**Background**

Research groups and small field-service firms need a machine that carries instruments, cameras or small tools over farm tracks, lawns and rough yards. They bolt their own equipment on top and drive the machine by radio or from a computer on board. The product is a four-wheel outdoor mobile robot platform. It is a mid-priced professional tool, built in small lots.

**Goals**

- Carry a 25 kg payload at up to 1.5 m/s on level ground.
- Climb a 15 degree slope with that payload, and stand on it with the power off.
- Turn on the spot on turf, fully loaded.
- Offer a flat top of at least 450 by 450 mm for payloads to bolt to, no higher than 400 mm above the ground.
- Work for two hours of mixed driving on one charge.
- Let one person exchange the battery in the field with hand tools, while the payload stays on.
- Stop by a button within easy reach. The stop must not depend on software.
- Let a dead machine be pushed away by hand.

**Constraints**

- Volume: 40 a year.
- Width: it must pass a 900 mm gate with some room to spare, so 880 mm at most over everything.
- Length: 950 mm at most, to fit across a van's load floor.
- Ground clearance: at least 90 mm.
- Mass: at most 65 kg without payload, so that two people can load it.
- Supply: 24 V nominal, to stay within extra-low voltage.
- Environment: grass, gravel, mud, dust and rain showers. Bare electrical parts must be kept from splashes.
- Wear parts and electronics must be reachable with ordinary workshop tools.
- Cost matters, but less than field reliability and ease of repair.
- Processes and suppliers are open.

---

**Turning sets the torque, not the hill**

I start with steering, because "turn on the spot" rules out most of the choices. Car-type steering on a 500 mm wheelbase at 35 degrees of lock still swings round a point 500 / tan 35° = 714 mm to one side. Four steered wheels would do it, but they add four pivots and four actuators in the mud. I fix the wheels rigidly and run the two sides at different speeds. The price is scrubbing tyres.

I allow 57 kg for the machine, so 82 kg loaded, or 201 N a wheel. The 15 degree climb takes 208 N plus about 78 N of rolling resistance, which is 286 × 0.165 / 4 = 12 Nm a wheel. In a turn each tyre slides with 0.8 × 201 = 161 N of friction. The share along the wheel is 500/√(500² + 590²) = 0.65, so 104 N and 17 Nm. At a friction of 1.0 it is 21 Nm. Rolling resistance adds 3 Nm to either.

This fixes the stance. A wheelbase stretched to the length limit, 620 mm, would raise the 17 Nm to 19 for nothing I need. I take 500 mm with a track of 590 mm and tyres of 330 x 190 mm, which gives 780 by 830 mm overall.

**Getting the drive out of the battery's way**

A gearmotor in line with each wheel is the simplest drive. It loses twice. A 52 mm planetary gearbox is good for 350 N of radial load, and a bump of three times the static load puts 600 N on the wheel. Motors at axle height would also fill the space where the battery has to slide out.

So each wheel gets its own axle in two bearings, and a chain up to a motor mounted above. The motor gives 250 W and 0.48 Nm at 5000 rpm. With 23:1 in the gearbox and 13 to 32 teeth on the chain, the ratio is 56.6. With efficiencies of 0.8 and 0.95 the wheel gets 0.48 × 56.6 × 0.76 = 20.6 Nm rated. At the 25 A limit (0.94 Nm) it gets 40 Nm. The gearbox then carries 8.8 and 17 Nm, against 15 and 22 allowed.

The gearmotor stands 187 mm behind its wall, and the bay between the walls is 220 mm wide. Two cannot face each other on one line. At each end, one therefore sits low, with its chain rising at 44 degrees, and one high, at 72 degrees. Their axes are 62 mm apart for 54 mm bodies, and the battery passes under both.

At peak the chain pulls 17.3 Nm / 19.9 mm = 870 N on the small sprocket, far above the gearbox's 350 N. I carry the sprocket's free end in a 6805 bearing in a dowelled bracket. I estimate that it takes two thirds, leaving the gearbox some 290 N. The bracket clears the chain's pins by 1.25 mm, so there is no room for a connecting link and the chain is riveted endless. A track roller on a post in a slot takes up wear.

**A hull of four plates**

A welded tub would need its eight bearing seats bored after welding, in one large set-up. Instead, each side has a 6 mm inner wall and a 12 mm side plate, 52 mm apart, with the chains between. Both are laser cut from 6061, then milled. The wall's seats for bearing housings, gearboxes and dowels come from one set-up, so the chain centres hold. Pockets 10 mm deep save about 2.3 kg a side plate. Turned posts, cross members and brow bars tie the plates together.

The axle's bearings are 6004s, 70 mm apart, one in each wall. The wheel's middle is 117 mm outside the outer one. A 600 N bump bends the 20 mm axle there with 70 Nm, and the side force of a turn adds 123 N × 165 mm = 20 Nm. That makes 115 MPa, plus 51 MPa of tension from the end screw's 16 kN, together 166 MPa against a yield of about 305 for normalised C45. The bending reverses with every turn of the wheel, so fatigue at the bearing's edge is still to be worked out. The outer bearing is held endways and the inner one floats. One M8 screw clamps hub, sleeve, bearing, spacer and sprocket against a flange on the axle.

The deck is 3 mm sheet, folded down at both ends. It rests on the inner walls as well as the side plates, so its free span is 220 mm. With 250 N in the middle of a 200 mm strip it sees 250 × 220 / 4 / 300 = 46 MPa.

At 40 machines a year I want no hard tooling. Sheet and plate are laser cut, bars sawn or milled to length, round parts turned, rim halves spun and chain cases printed in nylon. Tyres, gearmotors, chains, bearings, battery and the electronic units, except one interface board, are bought.

**Stacking between 90 and 400 mm**

The floor's top is at 106 mm. The battery reaches 202.5 mm, the cross members above it 215.5 mm, the electronics box 335 mm, and the deck's top is at 346 mm. The hull stays open at its ends, which gives access to the motors and release levers. Bare boards and studs therefore go into the closed box, with a gasket, glands and breathers; only the main switch's studs stay outside, under a rubber boot. Power parts stand on its floor and control parts on a plate above.

The battery feeds an 80 A fuse, the main switch, a contactor and two two-channel drivers. The stop button lies in the supply of the contactor coil and of all four spring-applied brakes, so pressing it cuts the drives and sets the brakes without software. A chopper and resistor take braking energy if the battery is cut off. No cable crosses a moving joint. Each motor's leads enter the box through glands in line with its plugs, and the deck's three leads have loops and plugs so that it lifts off.

**Assembly and service**

Motors, inner housings and idlers go onto the inner walls, which the cross members join. Each axle is built on the bench and slides in together with its small sprocket and chain. Brackets and cases follow, then the side plates from outside, the brow bars, floor, box, switch panel and deck, and last the wheels, battery and front panel. With the wheel off, the chain can be felt, oiled and set through a hole in the side plate and a plugged one in the case. Changing a chain means taking off that side's wheels, hubs and side plate, which I accept for an endless chain.

**Check against the brief**

- **Payload 25 kg:** met for a load between the side plates, with 46 MPa in the deck at rest and 138 in a bump of three times the weight, against a yield of at least 160. Heavy feet on the slotted wings are to be tested.
- **Speed 1.5 m/s:** met at 24 V, with 1.53 m/s. To be tested with the pack nearly empty at 21 V: about 1.3 m/s at rated torque, and somewhat more at the lower torque of level ground.
- **Climbing 15 degrees:** met, 12 of 20.6 Nm.
- **Standing on it:** met. The brake gives 0.4 × 56.6 = 23 Nm a wheel, and 9 is needed.
- **Turning loaded on turf:** met for short turns, by the 40 Nm peak. With rolling resistance it needs 20.5 Nm at a friction of 0.8, right at the rating, and 25 at 1.0, over it. How long the motors can keep that up must be worked out from their heating. On the full slope I estimate 29 to 38 Nm, close to the 40 Nm peak. To be tested.
- **Flat top:** met, 640 mm wide and about 510 mm long in front of the stop button, at 346 mm. Payloads share the deck's M6 threads.
- **Two hours:** to be tested. 900 Wh allows 450 W on average. Straight driving should take about 250 W and full torque 1280 W, so turning can fill almost a fifth of the time.
- **Battery exchange:** met. Four panel screws and one strap screw come out, and the deck stays on.
- **Stop button:** met for the stop itself, which works by the circuit alone. Easy reach is not shown: the button stands at the rear of the deck, 385 mm above the ground, where payloads must leave it free, and ISO 13850 advises at least 600 mm. It needs a raised mount, or a second button higher up.
- **Pushing when dead:** each brake has a latching release lever, and all four must be set. The force to push the machine against its gears and motors is to be tested.
- **Width and length:** met, 780 and 830 mm.
- **Ground clearance:** met, 99.5 mm under the tips of the battery tray's screws. That leaves 9.5 mm for the tyres to flatten, and 201 N a wheel at 0.7 bar takes only a few.
- **Mass:** met on paper. My first estimate is 50 kg and the piece-by-piece tally 57 kg. To be weighed.
- **24 V supply:** met, 25.2 V nominal.
- **Splashes:** to be tested. The open hull can claim no sealing grade, and the box must also shed the drivers' heat, so its inside temperature has to be calculated first.
- **Access with ordinary tools:** met, but payload and deck come off for the electronics, and changing a chain is long work.
- **Cost:** not costed.

Two more points stay open. Without suspension, a wheel can lift on uneven ground. At worst two wheels then carry the climb with 24 Nm each, over the rating but under the peak; their grip is to be tested. And the deck passes only 12 mm from the tyres, where mud can pack. If it jams them in a trial, the deck must be cut back there or raised, for which the height limit leaves 54 mm.

design.py (build123d, millimetres) builds the pieces and their assembly, and ends with product, the parts list, where each made piece names the folder of its shop programs. Its other words: bodies: what moves as one, the first standing still; joins: how the copies of a body hold; joints: a tree, each at 0 in the pose drawn; stops: copies that meet at the end of a range; couples: gears, screws, belts and cables; rolls: how it runs on the floor; cables: drawn only; order: each copy with the way it comes from, and how far; show: about six seconds of the product at work; along: threaded on before the wire is fixed; carries: the load of its use; yearly: how many are made in a year; spec: the ratings, loads, sizes and flows of such a product; drives: what moves each axis; tools: tool points with their payload. Part 1 of 3:

FILE: design.py
"""Four-wheel skid-steer field platform: x across, front toward -y, z up."""

import math

from build123d import *


# Stance
TYRE_D, TYRE_W = 330, 190
TRACK, WHEELBASE = 590, 500
AXLE_Z = TYRE_D / 2

# Hull: distances from the middle plane. Cut edges are deburred before coating.
WALL_IN, WALL_T = 110, 6
SIDE_IN, SIDE_T = 168, 12
WALL_OUT, SIDE_OUT = WALL_IN + WALL_T, SIDE_IN + SIDE_T
SIDE_MID = SIDE_IN + SIDE_T / 2
SHEET_T, THIN_T = 3, 1.5
BEND_R, THIN_R, K_FACTOR = 4, 2, 0.43
FLOOR_Z, FLOOR_L = 106, 604
FLOOR_SCREWS_Y = (-275, -165, -55, 55, 165, 275)

# Deck
DECK_Z, DECK_W, DECK_FLAT = 346, 640, 576
HULL_TOP = DECK_Z - SHEET_T
BROW_ANGLE, BROW_L, BROW_W = 25, 68, 480  # the rear brow is like the front one
LIP_ANGLE, LIP_L, LIP_W = 55, 40, 330
LIP_LINE, LIP_SCREW_X, LIP_PIN_X = 21, 152, 67
DECK_SCREWS_Y = (-240, -80, 80, 240)
EDGE_SLOT_X, EDGE_SLOT_W, EDGE_BRIDGE_Y, EDGE_BRIDGE, EDGE_SLOT_RUN = 290, 4, 95, 24, 42
WING_SLOT_X, WING_SLOT, WING_SLOT_ANGLE, WING_SLOT_PITCH, WING_SLOTS = 255, (62, 5), 45, 36, 14
STOP_Y, STOP_HOLE, STOP_TRAVEL = 250, 22.3, 4  # IEC 60947-5-1 mounting hole
ANTENNA_X, ANTENNA_Y, ANTENNA_L, ANTENNA_HOLE = 145, 262, 290, 12.5

# Side plates and inner walls
NOSE, CHIN, CHIN_R = (381, 205), 326, 45
POCKET_DEPTH, POCKET_R = 10, 14
POCKETS = ((9, 127, 200, 322), (208, 214, 278, 322))  # y0, z0, y1, z1, mirrored
WALL_END, WALL_CORNER_R = 309, 35
WINDOWS = ((-75, 166, 75, 298), (-135, 310, -22, 331), (22, 310, 135, 331), (-275, 275, -208, 328), (122, 185, 158, 296), (87, 228, 110, 298))
WINDOW_R = 10
TAB_Y, TAB_L, TAB_PLAY = 200, 40, 0.6
POSTS = ((-292, 296), (-135, 117), (135, 117), (292, 296), (0, 312))
POST_D, POST_SPIGOT_D, POST_SPIGOT_L, POST_SEAT, POST_PLAY = 18, 12, 1.8, 2, 0.12
BUSH_Y, BUSH_HOLE = 155, 16  # an SMA plug passes the bush

# End panels and the bars across the hull
PANEL_W, PANEL_Z0, PANEL_Z1, PANEL_MID = 226, 158, 268, 207
PANEL_HOLE_D, PANEL_HOLE_PITCH, PANEL_HOLES = 17, 27, 7
PANEL_SCREW_X, PANEL_SCREW_PITCH = 98, 72
STUB, STUB_L, STUB_SCREW_PITCH = 20, 92, 36  # panel post
BAR_W, BAR_T, BAR_SCREW_PITCH = 30, 12, 18
CROSS_Y = 100
SWITCH_X, SWITCH_HOLE, SWITCH_SCREW_PITCH, CHARGE_HOLE = 64, 39, 36, 20.3

# Chain drive: ISO 606 06B-1
CHAIN_X, PITCH, ROLLER_D, CHAIN_INSIDE, CHAIN_PIN_L, TOOTH_W = 127, 9.525, 6.35, 5.72, 13.5, 5.2
SMALL_TEETH, LARGE_TEETH, LINKS, CENTRES = 13, 32, 50, 127.5  # a new chain has 0.4 of slack
LOW_ANGLE, HIGH_ANGLE = 44, 72  # from each axle up to its motor; the battery slides out under both
SEAT_R, SEAT_ANGLE, FLANK_R = 3.25, 130, 14
SPROCKET_X = CHAIN_X - TOOTH_W / 2
SPROCKET_BORE, SPROCKET_HUB_D, SPROCKET_END = 22, 40, 146
PINION_X, PINION_HUB_D, PINION_SHOULDER_D = 115, 25, 28
PINION_BEARING_X, PINION_BEARING, PINION_JOURNAL_D = 135, (25, 37, 7), 25.01  # 6805-2RS on k6
BRACKET_BORE, BRACKET_D, BRACKET_FOOT_D, BRACKET_FOOT_T, BRACKET_PCD, BRACKET_FLOAT = 56, 60, 80, 6, 70, 0.6
BRACKET_SCREW_ANGLES, DOWEL_ANGLES, DOWEL_D, DOWEL_L, DOWEL_PLAY = (-72, 0, 72), (-40, 40), 4, 10, 0.03
IDLER_AT, IDLER_TRAVEL, IDLER = (77, -12.3), 15, (12, 30, 12)  # LR5001-2RS; its travel takes up 3.4 of chain
IDLER_X, IDLER_FOOT_D, IDLER_WASHER = CHAIN_X - IDLER[2] / 2, 18, (6.4, 17, 3)
T_NUT_NOSE, T_NUT, T_NUT_PLAY = (8, 4), (13, 6), 0.3  # DIN 508 M6 x 8: across and high
CASE_R, CASE_PINION_R, CASE_IDLER_R, CASE_T, CASE_H, CASE_LAP, CASE_PLAY = 57.5, 44, 28, 2.5, 34, 3, 0.5
CASE_EARS, CASE_EAR_D, CASE_EAR_T, CASE_NOTCH, CASE_DRAIN = [(15, 65), (60, -64), (CENTRES + 51, 0)], 14, 6, (11, 3.3), 6
PEEP_AT, PEEP_D, ACCESS_D = (IDLER_AT[0], -25), 36, 44  # through side plate and case, the chain is felt, oiled and set

# Gearmotor: 52 mm planetary gearbox, motor, encoder and brake
GEARBOX_RATIO, MOTOR_RPM = 23, 5000
GEARBOX_D, GEARBOX_L, PILOT_D, MOTOR_PCD, SHAFT_D, SHAFT_L = 52, 55, 32, 40, 12, 30
MOTOR_D, MOTOR_L, BRAKE_D, ENCODER_L, BRAKE_L = 54, 100, 48, 14, 18  # with its shaft it is 217 long, and comes out between the walls
MOTOR_END = GEARBOX_L + MOTOR_L
ENCODER_END = MOTOR_END + ENCODER_L
BRAKE_END = ENCODER_END + BRAKE_L
HIGH_MOTOR_TURN = 60  # its sockets lean away from the deck
LEVER_PIVOT, LEVER_LENGTHS, LEVER_GRIP, LEVER_TILT, TRUNNION_D = ENCODER_END + BRAKE_L / 2, (144, 92), 25, 8, 4
POWER_SOCKET, SIGNAL_SOCKET = MOTOR_END - 19, MOTOR_END + ENCODER_L / 2
SOCKET_TOP, PLUG_IN, PLUG_GRIP = 32, 5, 0.04
POWER_PLUG, SIGNAL_PLUG, STOP_PLUG, BATTERY_PLUG = (13, 8, 9), (10, 7, 9), (9, 9, 14), (44, 14, 25)  # section, and length left for the fingers

# Axle and its bearings
BEARING_BORE, BEARING_D, BEARING_W = 20, 42, 12  # 6004-2RS
AXLE_X0, AXLE_X1, COLLAR_D = 98, 298, 25
FLANGE_D, FLANGE_GAP, SPACER_FLANGE_T, EDGE = 30, 3, 4, 0.3  # the hub screw's 16 kN: 65 MPa on the sprocket, 145 at most on a sleeve's end
INNER_BEARING_X, OUTER_BEARING_X = 102, 172
JOURNAL_D, HUB_SEAT_D = 20.01, 19.97  # k6 for the bearings; the hub slides on
SHAFT_GROOVE_D, SHAFT_GROOVE_W = 19, 1.3  # DIN 471
BORE_GROOVE_D, BORE_GROOVE_W = 44.5, 1.85  # DIN 472
SEAL_D, SEAL_W, SEAL_X, SEAL_GRIP = 47, 7, 188, 0.2  # DIN 3760
KEY, KEY_DEPTH, HUB_KEY_DEPTH = 6, 3.5, 2.8  # DIN 6885 A
KEY_GRIP = 0.02  # keyways in shafts are P9
SMALL_KEY, SMALL_KEY_DEPTH, SMALL_HUB_KEY_DEPTH = 4, 2.5, 1.8
SPROCKET_KEY_X, SPROCKET_KEY_L, HUB_KEY_X, HUB_KEY_L = 135, 18, 272, 36
PINION_KEY_X, PINION_KEY_L = 127, 22
OUTER_FLANGE_D, OUTER_FLANGE_T, OUTER_SPIGOT_D, OUTER_L, OUTER_PCD = 84, 8, 58, 28, 71
INNER_FLANGE_D, INNER_FLANGE_T, INNER_SPIGOT_D, INNER_CAP_T, INNER_PCD = 74, 10, 50, 5, 62
SPIGOT_PLAY, SLEEVE_BORE = 0.04, 20.1

# Wheel
RIM_D, RIM_T, RIM_FLANGE_D, RIM_DEPTH, RIM_R, RIM_FLARE_R = 152, 2.5, 182, 75.5, 8, 7  # 6 inch bead seat, 0.7 bar
HUB_X, HUB_BOSS_D, HUB_FLANGE_D, HUB_FLANGE_T, HUB_PILOT_D, HUB_PILOT_L = 250, 38, 124, 15, 50, 7
HUB_FACE = TRACK / 2 - RIM_T
HUB_END = HUB_FACE + HUB_PILOT_L
HUB_LOBE, HUB_WEB_R = 24, 24
TUBE_T, VALVE_ANGLE, VALVE_R, VALVE_BEND = 1, 22.5, 60, 6  # TR87 valve
VALVE_NOTCH_R, VALVE_NOTCH_W, VALVE_NOTCH_DEPTH = 58, 10, 5.5
WHEEL_PCD, RIM_PCD, WASHER_D, WASHER_T = 100, 110, 30, 8
LUGS, LUG_H, LUG_FOOT, LUG_PHASE, SHOULDER_R = 14, 9, 124, 10, 50
CARCASS_T, BEAD_W, BEAD_D = 4, 12, RIM_D - 1
LUG = ((-25, -11), (0, -5), (100, -28), (100, 2), (0, 20), (-25, 13))  # across, along the tread

# Battery: with the front panel and the strap off, it slides out by its handle
BATTERY, SKID_X, SKID_H, BATTERY_PLAY = (172, 290, 90), 72, 5, 1
HANDLE, HANDLE_T, HANDLE_Z, BATTERY_SOCKET_Z, BATTERY_SOCKET_H = (108, 44), 12, 76, 32.5, 12
PAD, PAD_T, PAD_FITTED, PAD_X, PAD_Z = (70, 24), 6, 4, 45, 22
STRAP_X, STRAP_Y, STRAP_W, STRAP_T, STRAP_TAB, STRAP_TAP = 71, -CROSS_Y - BAR_W / 2, 26, 6, 16, 12
BATTERY_Y, BATTERY_Z = STRAP_Y + PAD_FITTED + BATTERY[1] / 2, FLOOR_Z + THIN_T
CROSS_TOP = BATTERY_Z + SKID_H + BATTERY[2] + BATTERY_PLAY + BAR_T  # the cross members keep it down
TRAY_H, TRAY_WINDOW, TRAY_SCREW_PITCH = 36, (88, 250), (108, 250)
FUSE_Y, FUSE_Z, FUSE_EARS, TIE_HOLE, LEAD_OFF_WALL = 125, 153, 40, 5, 10
RESISTOR_AT, RESISTOR_EARS = (-142, 0), 176

# Electronics box, with the power parts on its floor and the control parts on a plate above them
BOX, LID_OVERHANG, GASKET_W = (210, 220, 114), 3, 10
LID = [size + 2 * LID_OVERHANG for size in BOX[:2]]
BOX_FLOOR = CROSS_TOP + THIN_T
GLAND_Z, GLAND_X, GLAND_PLAY = 317, 90, 0.2
PLATE, PLATE_LEG, LID_POST, PLATE_SCREW_PITCH = (196, 198), 60, 55, (144, 186)
PLATE_NOTCH, CORNER_NOTCH, GROMMET_AT, GROMMET_HOLE = (72, 28), (16, 29), (47, 40), 30
PLATE_Z = BOX_FLOOR + PLATE_LEG
PLATE_TOP = PLATE_Z + THIN_T
LID_Z = PLATE_TOP + LID_POST
DRIVER_Y, DRIVER, DRIVER_HOLE_PITCH, EAR_T = 55, (90, 66), (80, 50), 3
CONTACTOR_AT, CONTACTOR_EARS = Pos(78, 24, BOX_FLOOR), 58
BLOCK_AT, BLOCK_EARS = Pos(Z=BOX_FLOOR) * Rot(Z=90), 86
CHOPPER_AT, CHOPPER_EARS = Pos(-78, 30, BOX_FLOOR), 66
LOGIC_FUSE_AT, PRECHARGE_FUSE_AT, TAP_FUSE_EARS = Pos(90, -48, BOX_FLOOR), Pos(66, -48, BOX_FLOOR), 40
RADIO_AT, RADIO_EARS = Pos(-82, 44, PLATE_TOP), 66
CONVERTERS_AT, CONVERTER_EARS = (Pos(-83, -31, PLATE_TOP), Pos(83, 44, PLATE_TOP)), 48
STUD_H, POWER_CASE_H = 10, 20
MAIN_Z = BOX_FLOOR + POWER_CASE_H + STUD_H / 2  # the main leads lie level with the studs
AUTOPILOT_AT, AUTOPILOT, DAMPER = (-14, 45), (82, 48, 16), (70, 40)
BOARD_AT, BOARD, BOARD_T, BOARD_HOLE_PITCH = (-12, -24), (104, 84), 1.6, (94, 74)
COMPUTER_AT, COMPUTER, COMPUTER_HOLE_PITCH = (70, -36), (56, 85), (49, 58)
STANDOFF_L, STANDOFF_D = 10, 4.2
BOARD_Z = PLATE_Z + STANDOFF_L
BOARD_SOCKETS = {  # from the board's middle; each duty has a plug family of its own
    "drive 1": (-27, -35), "drive 2": (-27, 35), "drive 3": (27, 35), "drive 4": (27, -35), "stop": (8, 35), "autopilot": (-8, 35),
    "supply": (44, 21), "contactor": (45, 8), "rear driver": (46, -2), "front driver": (46, -10), "converter 5 V": (46, -19), "converter 12 V": (-47, -19),
}
MAIN, FEED, TAP, MOTOR_LEAD, DUMP_LEAD, CHARGE, DRIVE_LEAD, STOP_LEAD, SIGNAL, THIN = 8, 6, 4.2, 6.5, 6, 5, 5, 4, 3, 2.6  # leads, over their insulation

# Screws: pitch, clearance hole, button head (across, high, key), clinch nut (across, high, shank)
THREAD_PITCH = {2.5: 0.45, 3: 0.5, 4: 0.7, 5: 0.8, 6: 1, 8: 1.25, 10: 1.5}
CLEAR = {3: 3.4, 4: 4.5, 5: 5.5, 6: 6.6, 8: 9, 10: 11}
COARSE = {3: 4, 5: 6, 6: 7, 8: 10}  # in deck and floor, which span the hull's tolerances
BUTTON = {2.5: (4.7, 1.4, 1.5), 3: (5.7, 1.65, 2), 4: (7.6, 2.2, 2.5), 5: (9.5, 2.75, 3), 6: (10.5, 3.3, 4), 8: (14, 4.4, 5)}
CLINCH = {3: (6.3, 1.5, 4.2), 4: (7.9, 2, 5.4)}
GLAND = {12: (15, 16.7, 22, 6.6, 17), 16: (19, 21.2, 25, 10, 22)}  # hexagon, cap, height, bore, lock nut
WASHER = {4: (4.3, 9, 0.8), 6: (6.4, 12, 1.6), 8: (8.4, 16, 1.6), 10: (10.5, 20, 2)}
EDGE_TAP, END_TAP, POST_TAP, AXLE_TAP = 15, 16, 15, 24  # thread depths
LEAD_IN = 0.5

UP = (Align.CENTER, Align.CENTER, Align.MIN)
DOWN = (Align.CENTER, Align.CENTER, Align.MAX)


def polar(radius, angle):
    return Vector(radius, 0).rotate(Axis.Z, angle)


def grid(pitch, at=(0, 0)):
    """The four corners of a hole pattern."""
    return [(at[0] + i * pitch[0] / 2, at[1] + j * pitch[1] / 2) for i in (-1, 1) for j in (-1, 1)]


def bolt_circle(pcd, start=45):
    return [tuple(polar(pcd / 2, start + 90 * k))[:2] for k in range(4)]


def ears(at, pitch):
    return [(at[0], at[1] + j * pitch / 2) for j in (-1, 1)]


def spots(frames, points):
    """The points of a pattern, in each of the frames."""
    return [tuple((frame * Pos(*point)).position)[:2] for frame in frames for point in points]


# A wall's own frame has X along the robot, Y up and Z outward. The second side is the first, turned half round.
STATIONS = [Pos(-WHEELBASE / 2, AXLE_Z) * Rot(Z=LOW_ANGLE), Pos(WHEELBASE / 2, AXLE_Z) * Rot(Z=180 - HIGH_ANGLE)]
AXLES = [Pos(station.position) for station in STATIONS]
MOTORS = [Pos(*point) * Rot(Z=turn) for point, turn in zip(spots(STATIONS, [(CENTRES, 0)]), (0, HIGH_MOTOR_TURN))]
BRAKES = [Pos(motor.position) * Rot(Z=turn) for motor, turn in zip(MOTORS, (180, 0))]  # X points to the nearer end panel
BRACKETS = [station * Pos(CENTRES, 0) for station in STATIONS]
HALF_TURN = [Rot(Z=0), Rot(Z=180)]
FLIP = Rot(X=180)
KNEE = Vector(DECK_FLAT / 2, DECK_Z) + polar(BROW_L, -BROW_ANGLE)
LIP_SEAT = KNEE + polar(LIP_LINE, -LIP_ANGLE)
LIPS = [turn * Pos(0, -LIP_SEAT.X, LIP_SEAT.Y) * Rot(X=LIP_ANGLE) for turn in HALF_TURN]
BAR_MID = LIP_SEAT + polar(SHEET_T + BAR_T / 2, -LIP_ANGLE - 90)
BROW_BAR_SCREWS = [(way * p.X, p.Y) for way in (-1, 1) for p in (BAR_MID + polar(k * BAR_SCREW_PITCH / 2, -LIP_ANGLE) for k in (-1, 1))]
CROSS_SCREWS = [(way * CROSS_Y + k * BAR_SCREW_PITCH / 2, CROSS_TOP - BAR_T / 2) for way in (-1, 1) for k in (-1, 1)]
STUB_SCREWS = grid((2 * WALL_END - STUB, STUB_SCREW_PITCH), (0, PANEL_MID))
INNER_SCREWS = spots(AXLES, bolt_circle(INNER_PCD))
OUTER_SCREWS = spots(AXLES, bolt_circle(OUTER_PCD))
MOTOR_SCREWS = spots(MOTORS, bolt_circle(MOTOR_PCD))
BRACKET_HOLES, DOWEL_HOLES = ([tuple(polar(BRACKET_PCD / 2, angle))[:2] for angle in angles] for angles in (BRACKET_SCREW_ANGLES, DOWEL_ANGLES))
BRACKET_SCREWS, DOWELS = spots(BRACKETS, BRACKET_HOLES), spots(BRACKETS, DOWEL_HOLES)
CASE_SCREWS = spots(STATIONS, CASE_EARS)
PEEPS = spots(STATIONS, [PEEP_AT])
FUSE_SCREWS = grid((2 * FUSE_Y, FUSE_EARS), (0, FUSE_Z))
DECK_SCREWS = [(way * SIDE_MID, y) for way in (-1, 1) for y in DECK_SCREWS_Y]
FLOOR_SCREWS = [(way * SIDE_MID, y) for way in (-1, 1) for y in FLOOR_SCREWS_Y]
PANEL_SCREWS = grid((2 * PANEL_SCREW_X, PANEL_SCREW_PITCH))
SWITCH_SCREWS = grid((SWITCH_SCREW_PITCH, SWITCH_SCREW_PITCH), (-SWITCH_X, 0))
DRIVERS = [turn * Pos(0, -DRIVER_Y, BOX_FLOOR) * Rot(Z=180) for turn in HALF_TURN]
DRIVER_SCREWS = spots(DRIVERS, grid(DRIVER_HOLE_PITCH))
BOX_SCREWS, EAR_SCREWS = ([p for at, pitch in units for p in spots([at], ears((0, 0), pitch))] for units in (
    ((CONTACTOR_AT, CONTACTOR_EARS), (BLOCK_AT, BLOCK_EARS), (CHOPPER_AT, CHOPPER_EARS), (LOGIC_FUSE_AT, TAP_FUSE_EARS), (PRECHARGE_FUSE_AT, TAP_FUSE_EARS)),
    ((RADIO_AT, RADIO_EARS), *((at, CONVERTER_EARS) for at in CONVERTERS_AT))))
TRAY_SCREWS, RESISTOR_SCREWS = grid(TRAY_SCREW_PITCH, (0, BATTERY_Y)), ears(RESISTOR_AT, RESISTOR_EARS)


# ---------------------------------------------------------------- features

def drill_depth(m, depth):
    """A blind tapped hole is drilled three pitches deeper than its thread."""
    return depth + 3 * THREAD_PITCH[m]


def tap_drill(m):
    return round(m - THREAD_PITCH[m] + 0.01, 1)


def drill_point(d):
    return d / 2 / math.tan(math.radians(59))


class TappedHole(BasePartObject):
    """A blind metric thread, with the tap drill's hole and point below it."""

    def __init__(self, m, depth):
        core, bottom = tap_drill(m), drill_depth(m, depth)
        with BuildPart(mode=Mode.PRIVATE) as hole:
            with BuildSketch(Plane.XZ):
                Polygon((0, 0), (0, -bottom - drill_point(core)), (core / 2, -bottom), (core / 2, -depth), (m / 2, -depth), (m / 2, 0), align=None)
            revolve(axis=Axis.Z)
        super().__init__(hole.part, mode=Mode.SUBTRACT)


class Seat(BasePartObject):
    """A bored seat with its lead-in chamfer."""

    def __init__(self, d, depth):
        super().__init__(turned([(0, 0), (0, -depth), (d, -depth), (d, -LEAD_IN), (d + 2 * LEAD_IN, 0)]), mode=Mode.SUBTRACT)


def chamfered(section):
    """A turned section's corners (diameter, z, chamfer) as plain points (diameter, z)."""
    points = []
    for k, (d, z, *edge) in enumerate(section):
        if not edge:
            points.append((d, z))
            continue
        for other in (section[k - 1], section[(k + 1) % len(section)]):
            way = Vector((other[0] - d) / 2, other[1] - z).normalized() * edge[0]
            points.append((round(d + 2 * way.X, 4), round(z + way.Y, 4)))
    return points


def turned(section):
    with BuildPart(mode=Mode.PRIVATE) as body:
        with BuildSketch(Plane.XZ):
            Polygon(*[(d / 2, z) for d, z in chamfered(section)], align=None)
        revolve(axis=Axis.Z)
    return body.part


def ring(bore, outside, z0, z1):
    return turned([(bore, z0), (outside, z0), (outside, z1), (bore, z1)])


def setback(angle, radius, thickness):
    return (radius + thickness) * math.tan(math.radians(abs(angle) / 2))


def allowance(angle, radius, thickness):
    return math.radians(abs(angle)) * (radius + K_FACTOR * thickness)


def folded(blank, thickness, radius, bends):
    """Sheet from its blank. A bend is (heading, where it starts along that heading, angle up); the outer ones come first."""
    sheet = extrude(blank, thickness, dir=(0, 0, 1), mode=Mode.PRIVATE)
    for heading, start, angle in bends:
        out, length = polar(1, heading), allowance(angle, radius, thickness)
        pivot = Axis(out * start + Vector(0, 0, thickness + radius if angle > 0 else -radius), polar(1, heading - math.copysign(90, angle)))
        root = Plane(out * start, z_dir=out)
        base = split(sheet, root, Keep.BOTTOM, mode=Mode.PRIVATE)
        flange = split(sheet, root.offset(length), Keep.TOP, mode=Mode.PRIVATE).translate(-out * length).rotate(pivot, abs(angle))
        cut_faces = [face for face in base.faces().filter_by(root) if abs(face.center().dot(out) - start) < 1e-4]
        sheet = base.fuse(flange, *[Solid.revolve(face, abs(angle), pivot) for face in cut_faces]).clean()
    return sheet


# ---------------------------------------------------------------- deck and hull

BROW_START = DECK_FLAT / 2 - setback(BROW_ANGLE, BEND_R, SHEET_T)
BROW_FROM = BROW_START + allowance(BROW_ANGLE, BEND_R, SHEET_T)
LIP_BEND = LIP_ANGLE - BROW_ANGLE
LIP_START = BROW_FROM + BROW_L - setback(BROW_ANGLE, BEND_R, SHEET_T) - setback(LIP_BEND, BEND_R, SHEET_T)
LIP_FROM = LIP_START + allowance(LIP_BEND, BEND_R, SHEET_T)
LIP_KNEE = LIP_FROM - setback(LIP_BEND, BEND_R, SHEET_T)
DECK_BENDS = [(heading, start, -angle) for start, angle in ((LIP_START, LIP_BEND), (BROW_START, BROW_ANGLE)) for heading in (90, 270)]


def deck_blank():
    with BuildSketch() as blank:
        with BuildLine():
            Polyline((0, 0), (DECK_W / 2, 0), (DECK_W / 2, BROW_FROM + 1), (BROW_W / 2, LIP_START - 1), (BROW_W / 2, LIP_FROM + 1),
                     (LIP_W / 2, LIP_KNEE + LIP_L), (0, LIP_KNEE + LIP_L), close=True)
        make_face()
        # The edge slot runs through the bend and follows the brow
        turn = Vector(EDGE_SLOT_X, BROW_FROM + EDGE_SLOT_W)
        tip = Vector(BROW_W / 2, turn.Y + EDGE_SLOT_RUN)
        for a, b in ((Vector(EDGE_SLOT_X, EDGE_BRIDGE_Y + EDGE_BRIDGE / 2), turn), (turn, tip)):
            SlotCenterPoint((a + b) / 2, b, EDGE_SLOT_W, mode=Mode.SUBTRACT)
        mirror(about=Plane.XZ)
        with Locations((EDGE_SLOT_X, 0)):
            SlotCenterToCenter(2 * EDGE_BRIDGE_Y - EDGE_BRIDGE - 2 * EDGE_SLOT_W, EDGE_SLOT_W, rotation=90, mode=Mode.SUBTRACT)
        with Locations((WING_SLOT_X, 0)), GridLocations(0, WING_SLOT_PITCH, 1, WING_SLOTS):
            SlotOverall(*WING_SLOT, rotation=-WING_SLOT_ANGLE, mode=Mode.SUBTRACT)
        mirror(about=Plane.YZ)
        with Locations(*DECK_SCREWS):
            Circle(COARSE[6] / 2, mode=Mode.SUBTRACT)
        for x, m in ((LIP_SCREW_X, 8), (LIP_PIN_X, 3)):
            with GridLocations(2 * x, 2 * (LIP_KNEE + LIP_LINE), 2, 2):
                Circle(COARSE[m] / 2, mode=Mode.SUBTRACT)
        with Locations((0, STOP_Y)):
            Circle(STOP_HOLE / 2, mode=Mode.SUBTRACT)
        with Locations((-ANTENNA_X, ANTENNA_Y), (ANTENNA_X, ANTENNA_Y)):
            Circle(ANTENNA_HOLE / 2, mode=Mode.SUBTRACT)
    return blank.sketch


def make_deck():
    with BuildPart() as deck:
        add(folded(deck_blank(), SHEET_T, BEND_R, DECK_BENDS))
    return deck.part


def side_plate_blank():
    shoulder = Vector(DECK_FLAT / 2 - 2, HULL_TOP)  # the slopes stay clear of the deck's bends
    knee = shoulder + polar(BROW_L - 2, -BROW_ANGLE)
    lip = knee + polar(LIP_L - 2, -LIP_ANGLE)
    with BuildSketch() as blank:
        with BuildLine():
            Polyline((CHIN, FLOOR_Z), (0, FLOOR_Z), (0, HULL_TOP), shoulder, knee, lip)
            ThreePointArc(lip, NOSE, (CHIN, FLOOR_Z))
        make_face()
        fillet(blank.vertices().group_by(Axis.Y)[0].sort_by(Axis.X)[-1], CHIN_R)
        fillet(blank.vertices().filter_by(lambda v: v.X > 1 and v.Y > NOSE[1]), 2 * BEND_R)
        mirror(about=Plane.YZ)
        with Locations(*PEEPS):
            Circle(ACCESS_D / 2, mode=Mode.SUBTRACT)
    return blank.sketch


def side_pockets():
    return [(min(way * y0, way * y1), z0, max(way * y0, way * y1), z1) for y0, z0, y1, z1 in POCKETS for way in (-1, 1)]


def make_side_plate():
    """z = 0 is the outer face."""
    with BuildPart() as plate:
        extrude(side_plate_blank(), SIDE_T, dir=(0, 0, -1))
        inner_face = Plane.XY.offset(-SIDE_T)
        with BuildSketch(inner_face):
            for y0, z0, y1, z1 in side_pockets():
                with Locations(((y0 + y1) / 2, (z0 + z1) / 2)):
                    RectangleRounded(y1 - y0, z1 - z0, POCKET_R)
        extrude(amount=POCKET_DEPTH, mode=Mode.SUBTRACT)
        with Locations(*[Pos(0, 0, -SIDE_T) * axle * FLIP for axle in AXLES]):
            Seat(OUTER_SPIGOT_D, SIDE_T)
        with Locations(*[Pos(y, z, -SIDE_T) * FLIP for y, z in POSTS]):
            Seat(POST_SPIGOT_D, POST_SEAT)
        for points, d in ((POSTS, CLEAR[6]), (BROW_BAR_SCREWS + OUTER_SCREWS, CLEAR[5])):
            with Locations(*points):
                Hole(d / 2)
        with Locations(*[Pos(y, HULL_TOP, -SIDE_T / 2) * Rot(X=-90) for y in DECK_SCREWS_Y]):
            TappedHole(6, EDGE_TAP)
        with Locations(*[Pos(y, FLOOR_Z, -SIDE_T / 2) * Rot(X=90) for y in FLOOR_SCREWS_Y]):
            TappedHole(5, EDGE_TAP)
    return plate.part


def inner_wall_blank():
    shoulder = Vector(DECK_FLAT / 2 - 2, HULL_TOP)
    drop = (WALL_END - shoulder.X) * math.tan(math.radians(BROW_ANGLE))
    with BuildSketch() as blank:
        Polygon((0, FLOOR_Z), (WALL_END, FLOOR_Z), (WALL_END, HULL_TOP - drop), shoulder, (0, HULL_TOP), align=None)
        fillet(blank.vertices().group_by(Axis.X)[-1].sort_by(Axis.Y)[0], WALL_CORNER_R)
        fillet(blank.vertices().filter_by(lambda v: v.X > 1 and v.Y > PANEL_Z1), 2 * BEND_R)
        with Locations((TAB_Y, FLOOR_Z)):
            Rectangle(TAB_L, 2 * (SHEET_T - LEAD_IN))
        chamfer(blank.vertices().group_by(Axis.Y)[0], 1)
        with Locations((BUSH_Y, GLAND_Z)):
            Circle(BUSH_HOLE / 2, mode=Mode.SUBTRACT)
        mirror(about=Plane.YZ)
        for y0, z0, y1, z1 in WINDOWS:
            with Locations(((y0 + y1) / 2, (z0 + z1) / 2)):
                RectangleRounded(y1 - y0, z1 - z0, WINDOW_R, mode=Mode.SUBTRACT)
        with Locations(*STATIONS), Locations((IDLER_AT[0], IDLER_AT[1] - IDLER_TRAVEL / 2)):
            RectangleRounded(T_NUT_NOSE[0] + T_NUT_PLAY, IDLER_TRAVEL + T_NUT[0] + 2, 1, mode=Mode.SUBTRACT)
    return blank.sketch


WALL_M5 = INNER_SCREWS + MOTOR_SCREWS + CROSS_SCREWS + STUB_SCREWS
WALL_M4 = CASE_SCREWS + BRACKET_SCREWS + FUSE_SCREWS
TIE_HOLES = [(k * FUSE_Y, FUSE_Z) for k in (-1, 0, 1)]


def make_inner_wall():
    """z = 0 faces the chain."""
    with BuildPart() as wall:
        extrude(inner_wall_blank(), WALL_T, dir=(0, 0, -1))
        for frames, d in ((AXLES, INNER_SPIGOT_D), (MOTORS, PILOT_D)):
            with Locations(*frames):
                Seat(d, WALL_T)
        with Locations(*POSTS):
            Seat(POST_SPIGOT_D, POST_SEAT)
        for points, d in ((WALL_M5, CLEAR[5]), (POSTS, CLEAR[6]), (WALL_M4, 4), (DOWELS, DOWEL_D), (TIE_HOLES, TIE_HOLE)):
            with Locations(*points):
                Hole(d / 2)
    return wall.part


def floor_blank():
    with BuildSketch() as blank:
        RectangleRounded(2 * SIDE_OUT, FLOOR_L, 3)
        with GridLocations(WALL_IN + WALL_OUT, 2 * TAB_Y, 2, 2):
            Rectangle(WALL_T + TAB_PLAY, TAB_L + TAB_PLAY, mode=Mode.SUBTRACT)
        with Locations(*FLOOR_SCREWS):
            Circle(COARSE[5] / 2, mode=Mode.SUBTRACT)
        with Locations((STRAP_X, STRAP_Y - STRAP_T / 2)):
            Rectangle(STRAP_TAB + TAB_PLAY, STRAP_T + TAB_PLAY, mode=Mode.SUBTRACT)
        with Locations(*TRAY_SCREWS, *RESISTOR_SCREWS):
            Circle(CLINCH[4][2] / 2, mode=Mode.SUBTRACT)
    return blank.sketch


def make_floor():
    with BuildPart() as floor:
        extrude(floor_blank(), SHEET_T)
    return floor.part


def panel_outline():
    with BuildSketch() as outline:
        with Locations((0, (PANEL_Z0 + PANEL_Z1) / 2 - PANEL_MID)):
            RectangleRounded(PANEL_W, PANEL_Z1 - PANEL_Z0, 2)
        with Locations(*PANEL_SCREWS):
            Circle(CLEAR[6] / 2, mode=Mode.SUBTRACT)
    return outline.sketch


def front_panel_blank():
    with BuildSketch() as blank:
        add(panel_outline())
        with GridLocations(PANEL_HOLE_PITCH, 0, PANEL_HOLES, 1):
            Circle(PANEL_HOLE_D / 2, mode=Mode.SUBTRACT)
    return blank.sketch


def make_front_panel():
    with BuildPart() as panel:
        extrude(front_panel_blank(), SHEET_T)
    return panel.part


def switch_panel_blank():
    with BuildSketch() as blank:
        add(panel_outline())
        for points, d in (([(-SWITCH_X, 0)], SWITCH_HOLE), (SWITCH_SCREWS, CLINCH[4][2]), ([(SWITCH_X, 0)], CHARGE_HOLE),
                          ([(0, 0), (PANEL_HOLE_PITCH, 0)], PANEL_HOLE_D)):
            with Locations(*points):
                Circle(d / 2, mode=Mode.SUBTRACT)
    return blank.sketch


def make_switch_panel():
    with BuildPart() as panel:
        extrude(switch_panel_blank(), SHEET_T)
    return panel.part


STUB_PANEL_X = PANEL_SCREW_X - (WALL_IN - STUB / 2)


def make_panel_post():
    """Square bar: +x bears on the wall, and either y face on the panel."""
    with BuildPart() as post:
        Box(STUB, STUB, STUB_L)
        with Locations(*[Pos(STUB_PANEL_X, 0, k * PANEL_SCREW_PITCH / 2) * Rot(X=90) for k in (-1, 1)]):
            Hole(6 / 2)
        with Locations(*[Pos(0, 0, k * STUB_SCREW_PITCH / 2) * Rot(Y=90) for k in (-1, 1)]):
            Hole(5 / 2)
    return post.part


def bar_ends(half_length):
    return [Pos(way * half_length, k * BAR_SCREW_PITCH / 2) * Rot(Y=way * 90) for way in (-1, 1) for k in (-1, 1)]


def make_brow_bar():
    with BuildPart() as bar:
        Box(2 * SIDE_IN, BAR_W, BAR_T)
        for x, m in ((LIP_SCREW_X, 8), (LIP_PIN_X, 3)):
            with Locations((-x, 0), (x, 0)):
                Hole(m / 2)
        with Locations(*bar_ends(SIDE_IN)):
            TappedHole(5, END_TAP)
    return bar.part


CROSS_LEGS = [(way * (PLATE_SCREW_PITCH[0] / 2), PLATE_SCREW_PITCH[1] / 2 - CROSS_Y) for way in (-1, 1)]
CROSS_STRAP = Pos(-STRAP_X, BAR_W / 2) * Rot(X=-90)


def make_cross_member():
    with BuildPart() as bar:
        Box(2 * WALL_IN, BAR_W, BAR_T)
        with Locations(CROSS_STRAP):
            TappedHole(5, STRAP_TAP)
        with Locations(*CROSS_LEGS):
            Hole(4 / 2)
        with Locations(*bar_ends(WALL_IN)):
            TappedHole(5, END_TAP)
    return bar.part


def wall_post_section():
    length, spigot = SIDE_IN - WALL_OUT, POST_SPIGOT_D - POST_PLAY
    return [(0, -POST_SPIGOT_L), (spigot, -POST_SPIGOT_L, LEAD_IN), (spigot, 0), (POST_D, 0, LEAD_IN),
            (POST_D, length, LEAD_IN), (spigot, length), (spigot, length + POST_SPIGOT_L, LEAD_IN), (0, length + POST_SPIGOT_L)]


def make_wall_post():
    with BuildPart() as post:
        add(turned(wall_post_section()))
        with Locations(Pos(Z=-POST_SPIGOT_L) * FLIP, Pos(Z=SIDE_IN - WALL_OUT + POST_SPIGOT_L)):
            TappedHole(6, POST_TAP)
    return post.part


# ---------------------------------------------------------------- battery tray and electronics box

THIN_SETBACK, THIN_ALLOWANCE = setback(90, THIN_R, THIN_T), allowance(90, THIN_R, THIN_T)


def unfolded(outside, height):
    """Where a point at that height on an upright flange lies in the blank."""
    return outside - 2 * THIN_SETBACK + THIN_ALLOWANCE + height


TRAY_SIDE, TRAY_BACK = BATTERY[0] / 2 + BATTERY_PLAY + THIN_T, BATTERY[1] / 2 + PAD_FITTED + THIN_T
TRAY_BENDS = [(heading, outside - THIN_SETBACK, 90) for heading, outside in ((0, TRAY_SIDE), (180, TRAY_SIDE), (90, TRAY_BACK))]


def battery_tray_blank():
    """It is open at the front."""
    width, length = (half - THIN_SETBACK - THIN_T for half in (TRAY_SIDE, TRAY_BACK))
    with BuildSketch() as blank:
        with Locations((0, -BATTERY[1] / 2)):
            RectangleRounded(2 * unfolded(TRAY_SIDE, TRAY_H), BATTERY[1] / 2 + length, 3, align=(Align.CENTER, Align.MIN))
            RectangleRounded(2 * width, BATTERY[1] / 2 + unfolded(TRAY_BACK, TRAY_H), 3, align=(Align.CENTER, Align.MIN))
        RectangleRounded(*TRAY_WINDOW, WINDOW_R, mode=Mode.SUBTRACT)
        with Locations(*grid(TRAY_SCREW_PITCH)):
            Circle(CLEAR[4] / 2, mode=Mode.SUBTRACT)
    return blank.sketch


def make_battery_tray():
    with BuildPart() as tray:
        add(folded(battery_tray_blank(), THIN_T, THIN_R, TRAY_BENDS))
    return tray.part


def battery_strap_blank():
    """It stands upright, with its tab in the floor and its screw in the front cross member."""
    screw = CROSS_TOP - BAR_T / 2 - FLOOR_Z
    with BuildSketch() as blank:
        RectangleRounded(STRAP_W, screw + 10, 3, align=(Align.CENTER, Align.MIN))
        RectangleRounded(STRAP_TAB, 2 * SHEET_T, 1)
        with Locations((0, screw)):
            Circle(CLEAR[5] / 2, mode=Mode.SUBTRACT)
    return blank.sketch


def make_battery_strap():
    with BuildPart() as strap:
        extrude(battery_strap_blank(), STRAP_T)
    return strap.part


def battery_pad_blank():
    with BuildSketch() as blank:
        RectangleRounded(*PAD, 3)
    return blank.sketch


def make_battery_pad():
    with BuildPart() as pad:
        extrude(battery_pad_blank(), PAD_T)
    return pad.part


def damper_blank():
    with BuildSketch() as blank:
        RectangleRounded(*DAMPER, 3)
    return blank.sketch


def make_damper():
    with BuildPart() as pad:
        extrude(damper_blank(), PAD_T)
    return pad.part


BOX_BENDS = [(heading, BOX[0] / 2 - THIN_SETBACK, 90) for heading in (0, 180)]


def box_body_blank():
    with BuildSketch() as blank:
        Rectangle(2 * unfolded(BOX[0] / 2, BOX[2]), BOX[1] - 2 * THIN_T)
        for points, d in ((grid(PLATE_SCREW_PITCH), CLEAR[4]), (BOX_SCREWS, CLINCH[4][2]), (DRIVER_SCREWS, CLINCH[3][2])):
            with Locations(*points):
                Circle(d / 2, mode=Mode.SUBTRACT)
    return blank.sketch


def make_box_body():
    with BuildPart() as body:
        add(folded(box_body_blank(), THIN_T, THIN_R, BOX_BENDS))
    return body.part


# In a box end: a gland in line with each motor plug, three more in the same row, and one lower down for the main lead
MOTOR_GLANDS = [(way * (z - WALL_IN), GLAND_Z - CROSS_TOP) for way in (-1, 1) for z in (POWER_SOCKET, SIGNAL_SOCKET)]
OTHER_GLANDS = [(k * GLAND_X, GLAND_Z - CROSS_TOP) for k in (-1, 0, 1)]
MAIN_GLAND = [(-GLAND_X, MAIN_Z - CROSS_TOP)]


def box_end_blank():
    with BuildSketch() as blank:
        Rectangle(BOX[0], BOX[2], align=(Align.CENTER, Align.MIN))
        fillet(blank.vertices().group_by(Axis.Y)[0], THIN_R + THIN_T)
        for points, m in ((MOTOR_GLANDS + OTHER_GLANDS, 12), (MAIN_GLAND, 16)):
            with Locations(*points):
                Circle((m + GLAND_PLAY) / 2, mode=Mode.SUBTRACT)
    return blank.sketch


def make_box_end():
    with BuildPart() as end:
        extrude(box_end_blank(), THIN_T)
    return end.part


def box_lid_blank():
    with BuildSketch() as blank:
        RectangleRounded(*LID, LID_OVERHANG)
        with Locations(*grid(PLATE_SCREW_PITCH)):
            Circle(CLEAR[4] / 2, mode=Mode.SUBTRACT)
    return blank.sketch


def make_box_lid():
    with BuildPart() as lid:
        extrude(box_lid_blank(), THIN_T)
    return lid.part


def lid_gasket_blank():
    with BuildSketch() as blank:
        RectangleRounded(*LID, LID_OVERHANG)
        RectangleRounded(LID[0] - 2 * GASKET_W, LID[1] - 2 * GASKET_W, 3, mode=Mode.SUBTRACT)
    return blank.sketch


def make_lid_gasket():
    """The box's rim presses a third into it."""
    with BuildPart() as gasket:
        extrude(lid_gasket_blank(), PAD_T)
    return gasket.part


BOARD_SCREWS = grid(BOARD_HOLE_PITCH, BOARD_AT)
COMPUTER_SCREWS = grid(COMPUTER_HOLE_PITCH, (COMPUTER_AT[0], COMPUTER_AT[1] + 10))  # Raspberry Pi pattern


def electronics_plate_blank():
    """The motor leads go down through the end notches, and the resistor's through the corner."""
    with BuildSketch() as blank:
        RectangleRounded(*PLATE, 5)
        for points, notch in ((ears((0, 0), PLATE[1]), (PLATE_NOTCH[0], 2 * PLATE_NOTCH[1])), (grid(PLATE)[:1], [2 * size for size in CORNER_NOTCH])):
            with Locations(*points):
                RectangleRounded(*notch, 5, mode=Mode.SUBTRACT)
        for points, d in ((grid(PLATE_SCREW_PITCH), CLEAR[4]), (EAR_SCREWS, CLINCH[4][2]), (BOARD_SCREWS + COMPUTER_SCREWS, STANDOFF_D), ([GROMMET_AT], GROMMET_HOLE)):
            with Locations(*points):
                Circle(d / 2, mode=Mode.SUBTRACT)
    return blank.sketch


def make_electronics_plate():
    with BuildPart() as plate:
        extrude(electronics_plate_blank(), THIN_T)
    return plate.part


def make_interface_board():
    with BuildPart() as board:
        with BuildSketch():
            Rectangle(*BOARD)
            with Locations(*grid(BOARD_HOLE_PITCH)):
                Circle(3.2 / 2, mode=Mode.SUBTRACT)
        extrude(amount=BOARD_T)
    return board.part


# ---------------------------------------------------------------- axle, bearings and chain drive

OUTER_SEAT = OUTER_BEARING_X - SIDE_IN


def outer_housing_section():
    """z = 0 bears on the side plate's inner face."""
    spigot, seal = OUTER_SPIGOT_D - SPIGOT_PLAY, SEAL_X - SIDE_IN
    return [(36, -OUTER_FLANGE_T, LEAD_IN), (OUTER_FLANGE_D, -OUTER_FLANGE_T, LEAD_IN), (OUTER_FLANGE_D, 0, LEAD_IN), (spigot, 0), (spigot, OUTER_L, 1),
            (SEAL_D, OUTER_L, 0.8), (SEAL_D, seal), (BEARING_D, seal, LEAD_IN), (BEARING_D, OUTER_SEAT), (36, OUTER_SEAT, LEAD_IN)]


def make_outer_housing():
    with BuildPart() as housing:
        add(turned(outer_housing_section()))
        add(ring(BEARING_D - 1, BORE_GROOVE_D, OUTER_SEAT + BEARING_W, OUTER_SEAT + BEARING_W + BORE_GROOVE_W), mode=Mode.SUBTRACT)
        with Locations(*bolt_circle(OUTER_PCD)):
            Hole(5 / 2)
    return housing.part


def inner_housing_section():
    """A closed cup in which the bearing floats; z = 0 bears on the wall."""
    spigot, mouth, seat = INNER_SPIGOT_D - SPIGOT_PLAY, WALL_T - LEAD_IN, INNER_BEARING_X - WALL_IN - LEAD_IN
    back = -INNER_FLANGE_T - INNER_CAP_T
    return [(0, back), (44, back, 1), (44, -INNER_FLANGE_T), (INNER_FLANGE_D, -INNER_FLANGE_T, LEAD_IN), (INNER_FLANGE_D, 0, LEAD_IN), (spigot, 0),
            (spigot, mouth, LEAD_IN), (BEARING_D, mouth, 1), (BEARING_D, seat), (36, seat, LEAD_IN), (36, back + 2), (0, back + 2)]


def make_inner_housing():
    with BuildPart() as housing:
        add(turned(inner_housing_section()))
        with Locations(*bolt_circle(INNER_PCD)):
            Hole(5 / 2)
    return housing.part


def axle_section():
    """z = 0 is the inner end."""
    collar, sprocket, journal, seat, end = (x - AXLE_X0 for x in (INNER_BEARING_X + BEARING_W, SPROCKET_X, SPROCKET_END - LEAD_IN, OUTER_BEARING_X + BEARING_W, AXLE_X1))
    return [(0, 0), (JOURNAL_D, 0, LEAD_IN), (JOURNAL_D, collar), (COLLAR_D, collar, EDGE), (COLLAR_D, collar + FLANGE_GAP), (FLANGE_D, collar + FLANGE_GAP, EDGE),
            (FLANGE_D, sprocket, EDGE), (SPROCKET_BORE - 0.03, sprocket), (SPROCKET_BORE - 0.03, journal, LEAD_IN), (JOURNAL_D, journal), (JOURNAL_D, seat),
            (HUB_SEAT_D, seat + 1), (HUB_SEAT_D, end, 1), (0, end)]


AXLE_GROOVE = INNER_BEARING_X - AXLE_X0 - SHAFT_GROOVE_W
AXLE_KEYWAYS = [(SPROCKET_KEY_X - AXLE_X0, SPROCKET_KEY_L, SPROCKET_BORE / 2 - KEY_DEPTH), (HUB_KEY_X - AXLE_X0, HUB_KEY_L, BEARING_BORE / 2 - KEY_DEPTH)]


def make_axle():
    with BuildPart() as axle:
        add(turned(axle_section()))
        add(ring(SHAFT_GROOVE_D, COLLAR_D, AXLE_GROOVE, AXLE_GROOVE + SHAFT_GROOVE_W), mode=Mode.SUBTRACT)
        for z, length, bottom in AXLE_KEYWAYS:
            with BuildSketch(Plane.YZ.offset(bottom)), Locations((0, z)):
                SlotOverall(length, KEY - KEY_GRIP, rotation=90)
            extrude(amount=KEY, mode=Mode.SUBTRACT)
        with Locations((0, 0, AXLE_X1 - AXLE_X0)):
            TappedHole(8, AXLE_TAP)
            Cone(3, 5, 2, align=DOWN, mode=Mode.SUBTRACT)
    return axle.part


def pitch_radius(teeth):
    return PITCH / 2 / math.sin(math.pi / teeth)


def tip_diameter(teeth):
    return round(2 * pitch_radius(teeth) + 0.7 * ROLLER_D)


def tooth_gap(teeth):
    """Half of the ISO 606 gap on +x: its root, where seat and flank meet, the flank's centre, and the flank's end outside the tips."""
    roller, way = Vector(pitch_radius(teeth), 0), 180 - SEAT_ANGLE / 2 + 45 / teeth
    centre = roller + polar(SEAT_R + FLANK_R, way)
    return roller - Vector(SEAT_R, 0), roller + polar(SEAT_R, way), centre, centre + polar(FLANK_R, way - 180 + 24)


def tooth_gaps(teeth):
    root, meet, centre, end = tooth_gap(teeth)
    with BuildSketch() as gap:
        with BuildLine():
            RadiusArc(root, meet, SEAT_R)
            RadiusArc(meet, end, -FLANK_R)
            Polyline(end, (end.X + 2, end.Y), (end.X + 2, 0), root)
        make_face()
        mirror(about=Plane.XZ)
    with BuildSketch() as gaps, PolarLocations(0, teeth):
        add(gap.sketch)
    return gaps.sketch


def tooth_rim(teeth, z):
    """The rim of a sprocket from z up, thinned toward the tips so that the chain finds them."""
    tip = tip_diameter(teeth)
    return [(tip - 8, z), (tip, z + 0.8), (tip, z + TOOTH_W - 0.8), (tip - 8, z + TOOTH_W)]


def axle_sprocket_section():
    length = SPROCKET_END - SPROCKET_X
    return [(SPROCKET_BORE, 0, LEAD_IN), *tooth_rim(LARGE_TEETH, 0), (SPROCKET_HUB_D, TOOTH_W), (SPROCKET_HUB_D, length, 1), (SPROCKET_BORE, length, LEAD_IN)]


PINION_TEETH_Z, PINION_SHOULDER = SPROCKET_X - PINION_X, PINION_BEARING_X - PINION_X
PINION_L = PINION_SHOULDER + PINION_BEARING[2]


def motor_sprocket_section():
    """z = 0 bears on the gearbox shaft's shoulder; the other end runs in the bracket's bearing, which keeps it there."""
    return [(SHAFT_D, 0, LEAD_IN), (PINION_HUB_D, 0, LEAD_IN), (PINION_HUB_D, PINION_TEETH_Z), *tooth_rim(SMALL_TEETH, PINION_TEETH_Z), (PINION_SHOULDER_D, PINION_TEETH_Z + TOOTH_W),
            (PINION_SHOULDER_D, PINION_SHOULDER, EDGE), (PINION_JOURNAL_D, PINION_SHOULDER), (PINION_JOURNAL_D, PINION_L, LEAD_IN), (SHAFT_D, PINION_L, LEAD_IN)]


def keyway(bore, width, depth, length):
    with BuildPart(mode=Mode.PRIVATE) as way:
        Box(bore / 2 + depth, width, length, align=(Align.MIN, Align.CENTER, Align.MIN))
    return way.part


def make_axle_sprocket():
    with BuildPart() as sprocket:
        add(turned(axle_sprocket_section()))
        extrude(tooth_gaps(LARGE_TEETH), TOOTH_W, dir=(0, 0, 1), mode=Mode.SUBTRACT)
        add(keyway(SPROCKET_BORE, KEY, HUB_KEY_DEPTH, SPROCKET_END - SPROCKET_X), mode=Mode.SUBTRACT)
    return sprocket.part


def make_motor_sprocket():
    with BuildPart() as sprocket:
        add(turned(motor_sprocket_section()))
        extrude(Pos(Z=PINION_TEETH_Z) * tooth_gaps(SMALL_TEETH), TOOTH_W, dir=(0, 0, 1), mode=Mode.SUBTRACT)
        add(keyway(SHAFT_D, SMALL_KEY, SMALL_HUB_KEY_DEPTH, PINION_L), mode=Mode.SUBTRACT)
    return sprocket.part


BRACKET_GAP = PINION_BEARING_X - WALL_OUT
BRACKET_SEAT = BRACKET_GAP + PINION_BEARING[2] + BRACKET_FLOAT
BRACKET_H = BRACKET_SEAT + 3

def pinion_bracket_section():
    """A cup over the motor sprocket; z = 0 bears on the wall."""
    seat = PINION_BEARING[1]
    return [(BRACKET_BORE, 0, LEAD_IN), (BRACKET_FOOT_D, 0, LEAD_IN), (BRACKET_FOOT_D, BRACKET_FOOT_T, LEAD_IN), (BRACKET_D, BRACKET_FOOT_T), (BRACKET_D, BRACKET_GAP + 5, 1),
            (seat + 8, BRACKET_GAP + 5), (seat + 8, BRACKET_H, 1), (0, BRACKET_H), (0, BRACKET_SEAT + 1), (seat - 3, BRACKET_SEAT + 1), (seat - 3, BRACKET_SEAT), (seat, BRACKET_SEAT),
            (seat, BRACKET_GAP, LEAD_IN), (BRACKET_BORE, BRACKET_GAP)]


def make_pinion_bracket():
    """Its bearing takes two thirds of the chain's pull off the gearbox. The chain leaves by the open half."""
    with BuildPart() as bracket:
        add(turned(pinion_bracket_section()))
        Box(BRACKET_FOOT_D, 2 * BRACKET_FOOT_D, BRACKET_GAP, align=(Align.MAX, Align.CENTER, Align.MIN), mode=Mode.SUBTRACT)
        for points, d in ((BRACKET_HOLES, CLEAR[4]), (DOWEL_HOLES, DOWEL_D + DOWEL_PLAY)):
            with Locations(*points):
                Hole(d / 2)
    return bracket.part


SPACER_L, SLEEVE_L = OUTER_BEARING_X - SPROCKET_END, HUB_X - OUTER_BEARING_X - BEARING_W


def bearing_spacer_section():
    """Its flange bears on the sprocket, and its small end on the bearing's inner ring."""
    return [(SLEEVE_BORE, 0, EDGE), (FLANGE_D, 0, EDGE), (FLANGE_D, SPACER_FLANGE_T, EDGE), (COLLAR_D, SPACER_FLANGE_T), (COLLAR_D, SPACER_L, EDGE), (SLEEVE_BORE, SPACER_L, EDGE)]


def make_bearing_spacer():
    with BuildPart() as spacer:
        add(turned(bearing_spacer_section()))
    return spacer.part


def seal_sleeve_section():
    return [(SLEEVE_BORE, 0, EDGE), (COLLAR_D, 0, EDGE), (COLLAR_D, SLEEVE_L, EDGE), (SLEEVE_BORE, SLEEVE_L, EDGE)]


def make_seal_sleeve():
    with BuildPart() as sleeve:
        add(turned(seal_sleeve_section()))
    return sleeve.part


def idler_post_section():
    """z = 0 bears on the wall. The screw clamps roller and post to a T-nut, which the slot keeps from turning."""
    foot, journal = IDLER_X - WALL_OUT, IDLER[0] - SPIGOT_PLAY
    top = foot + IDLER[2] - LEAD_IN
    return [(CLEAR[6], 0), (IDLER_FOOT_D, 0, EDGE), (IDLER_FOOT_D, foot, EDGE), (journal, foot), (journal, top, LEAD_IN), (CLEAR[6], top, EDGE)]


def make_idler_post():
    with BuildPart() as post:
        add(turned(idler_post_section()))
    return post.part


def case_outline(inset):
    """A band round the axle sprocket, the idler at the end of its travel, and the bracket."""
    circles = [(Vector(0, 0), CASE_R - inset), (Vector(IDLER_AT[0], IDLER_AT[1] - IDLER_TRAVEL), CASE_IDLER_R - inset), (Vector(CENTRES, 0), CASE_PINION_R - inset)]
    spans = []
    for (a, a_r), (b, b_r) in zip(circles, circles[1:] + circles[:1]):
        out = (b - a).normalized().rotate(Axis.Z, -math.degrees(math.acos((a_r - b_r) / (b - a).length)))
        spans.append((a + out * a_r, b + out * b_r))
    with BuildSketch(mode=Mode.PRIVATE) as outline:
        with BuildLine():
            for (start, end), (following, _) in zip(spans, spans[1:] + spans[:1]):
                Line(start, end)
                TangentArc(end, following, tangent=end - start)
        make_face()
    return outline.sketch


def make_chain_case():
    """Its skirt stands on the wall at z = 0, and its collar laps over the outer housing."""
    collar, reach = OUTER_FLANGE_D + 2 * CASE_PLAY, SIDE_IN - OUTER_FLANGE_T + CASE_LAP - WALL_OUT
    with BuildPart() as case:
        extrude(case_outline(0), CASE_H, dir=(0, 0, 1))
        chamfer(case.edges().group_by(Axis.Z)[-1], 1.5)
        with BuildSketch():
            for ear in map(Vector, CASE_EARS):
                SlotCenterPoint(ear + (Vector(min(ear.X, CENTRES), 0) - ear).normalized() * CASE_EAR_D / 2, ear, CASE_EAR_D)
        extrude(amount=CASE_EAR_T)
        extrude(case_outline(CASE_T), CASE_H - CASE_T, dir=(0, 0, 1), mode=Mode.SUBTRACT)
        add(ring(0, collar + 2 * CASE_T, CASE_H, reach))
        for points, d in (([(0, 0)], collar), ([PEEP_AT], PEEP_D), (CASE_EARS, CLEAR[4])):
            with Locations(*points):
                Hole(d / 2)
        # On the low drive and on the high one, a notch fits over the panel post's lower screw, and a drain lies straight under the axle
        with Locations(*[station.inverse() * Pos(*screw) for station, screw in zip(STATIONS, STUB_SCREWS[::2])]):
            Cylinder(CASE_NOTCH[0] / 2, CASE_NOTCH[1], align=UP, mode=Mode.SUBTRACT)
        with Locations(*[station.inverse() * axle * Pos(Y=CASE_T / 2 - CASE_R) for station, axle in zip(STATIONS, AXLES)]):
            Cylinder(CASE_DRAIN / 2, CASE_NOTCH[1], align=UP, mode=Mode.SUBTRACT)
    return case.part


def roller_places():
    """Round the large sprocket at the origin and the small one on +x."""
    large = [polar(pitch_radius(LARGE_TEETH), 180 - 360 / LARGE_TEETH * k) for k in range(10)]
    small = [Vector(CENTRES, 0) + polar(pitch_radius(SMALL_TEETH), 360 / SMALL_TEETH * k) for k in range(3, -1, -1)]
    free = LINKS // 2 + 2 - len(large) - len(small)
    half = large + [large[-1] + (small[0] - large[-1]) * (k / free) for k in range(1, free)] + small
    return half + [Vector(p.X, -p.Y) for p in half[-2:0:-1]]


def make_chain():
    rollers = roller_places()
    links = list(zip(rollers, rollers[1:] + rollers[:1]))
    with BuildPart() as chain:
        for first, z, thickness in ((0, CHAIN_INSIDE / 2, 1.3), (1, CHAIN_INSIDE / 2 + 1.4, 1)):
            with BuildSketch(Plane.XY.offset(z), Plane.XY.offset(-z - thickness)):
                for a, b in links[first::2]:
                    SlotCenterPoint((a + b) / 2, b, 8.2)
            extrude(amount=thickness)
        with Locations(*rollers):
            Cylinder(ROLLER_D / 2, CHAIN_INSIDE)
            Cylinder(3.3 / 2, CHAIN_PIN_L)
    return chain.part


# ---------------------------------------------------------------- wheel

def hub_section():
    """z = 0 is the inner end."""
    face, end, pilot = HUB_FACE - HUB_X, HUB_END - HUB_X, HUB_PILOT_D - 0.4
    return [(BEARING_BORE, 0, LEAD_IN), (HUB_BOSS_D, 0, 1), (HUB_BOSS_D, face - HUB_FLANGE_T), (HUB_FLANGE_D, face - HUB_FLANGE_T, LEAD_IN),
            (HUB_FLANGE_D, face, LEAD_IN), (pilot, face), (pilot, end, 1), (BEARING_BORE, end, LEAD_IN)]


def hub_scallop():
    """The cut between two arms of the hub, in the first quadrant."""
    with BuildSketch() as scallop, Locations((HUB_LOBE / 2, HUB_LOBE / 2)):
        RectangleRounded(HUB_FLANGE_D, HUB_FLANGE_D, HUB_WEB_R, align=Align.MIN)
    return scallop.sketch


def make_hub():
    with BuildPart() as hub:
        add(turned(hub_section()))
        face = Plane.XY.offset(HUB_FACE - HUB_X)
        with BuildSketch(face), PolarLocations(0, 4):
            add(hub_scallop())
        extrude(amount=-HUB_FLANGE_T, mode=Mode.SUBTRACT)
        with Locations(*bolt_circle(WHEEL_PCD, 0)):
            Hole(10 / 2)
        add(keyway(BEARING_BORE, KEY, HUB_KEY_DEPTH, HUB_END - HUB_X), mode=Mode.SUBTRACT)
    return hub.part


def hub_washer_section():
    return [(CLEAR[8], 0), (WASHER_D, 0, LEAD_IN), (WASHER_D, WASHER_T, 1), (CLEAR[8], WASHER_T, LEAD_IN)]


def make_hub_washer():
    with BuildPart() as washer:
        add(turned(hub_washer_section()))
    return washer.part
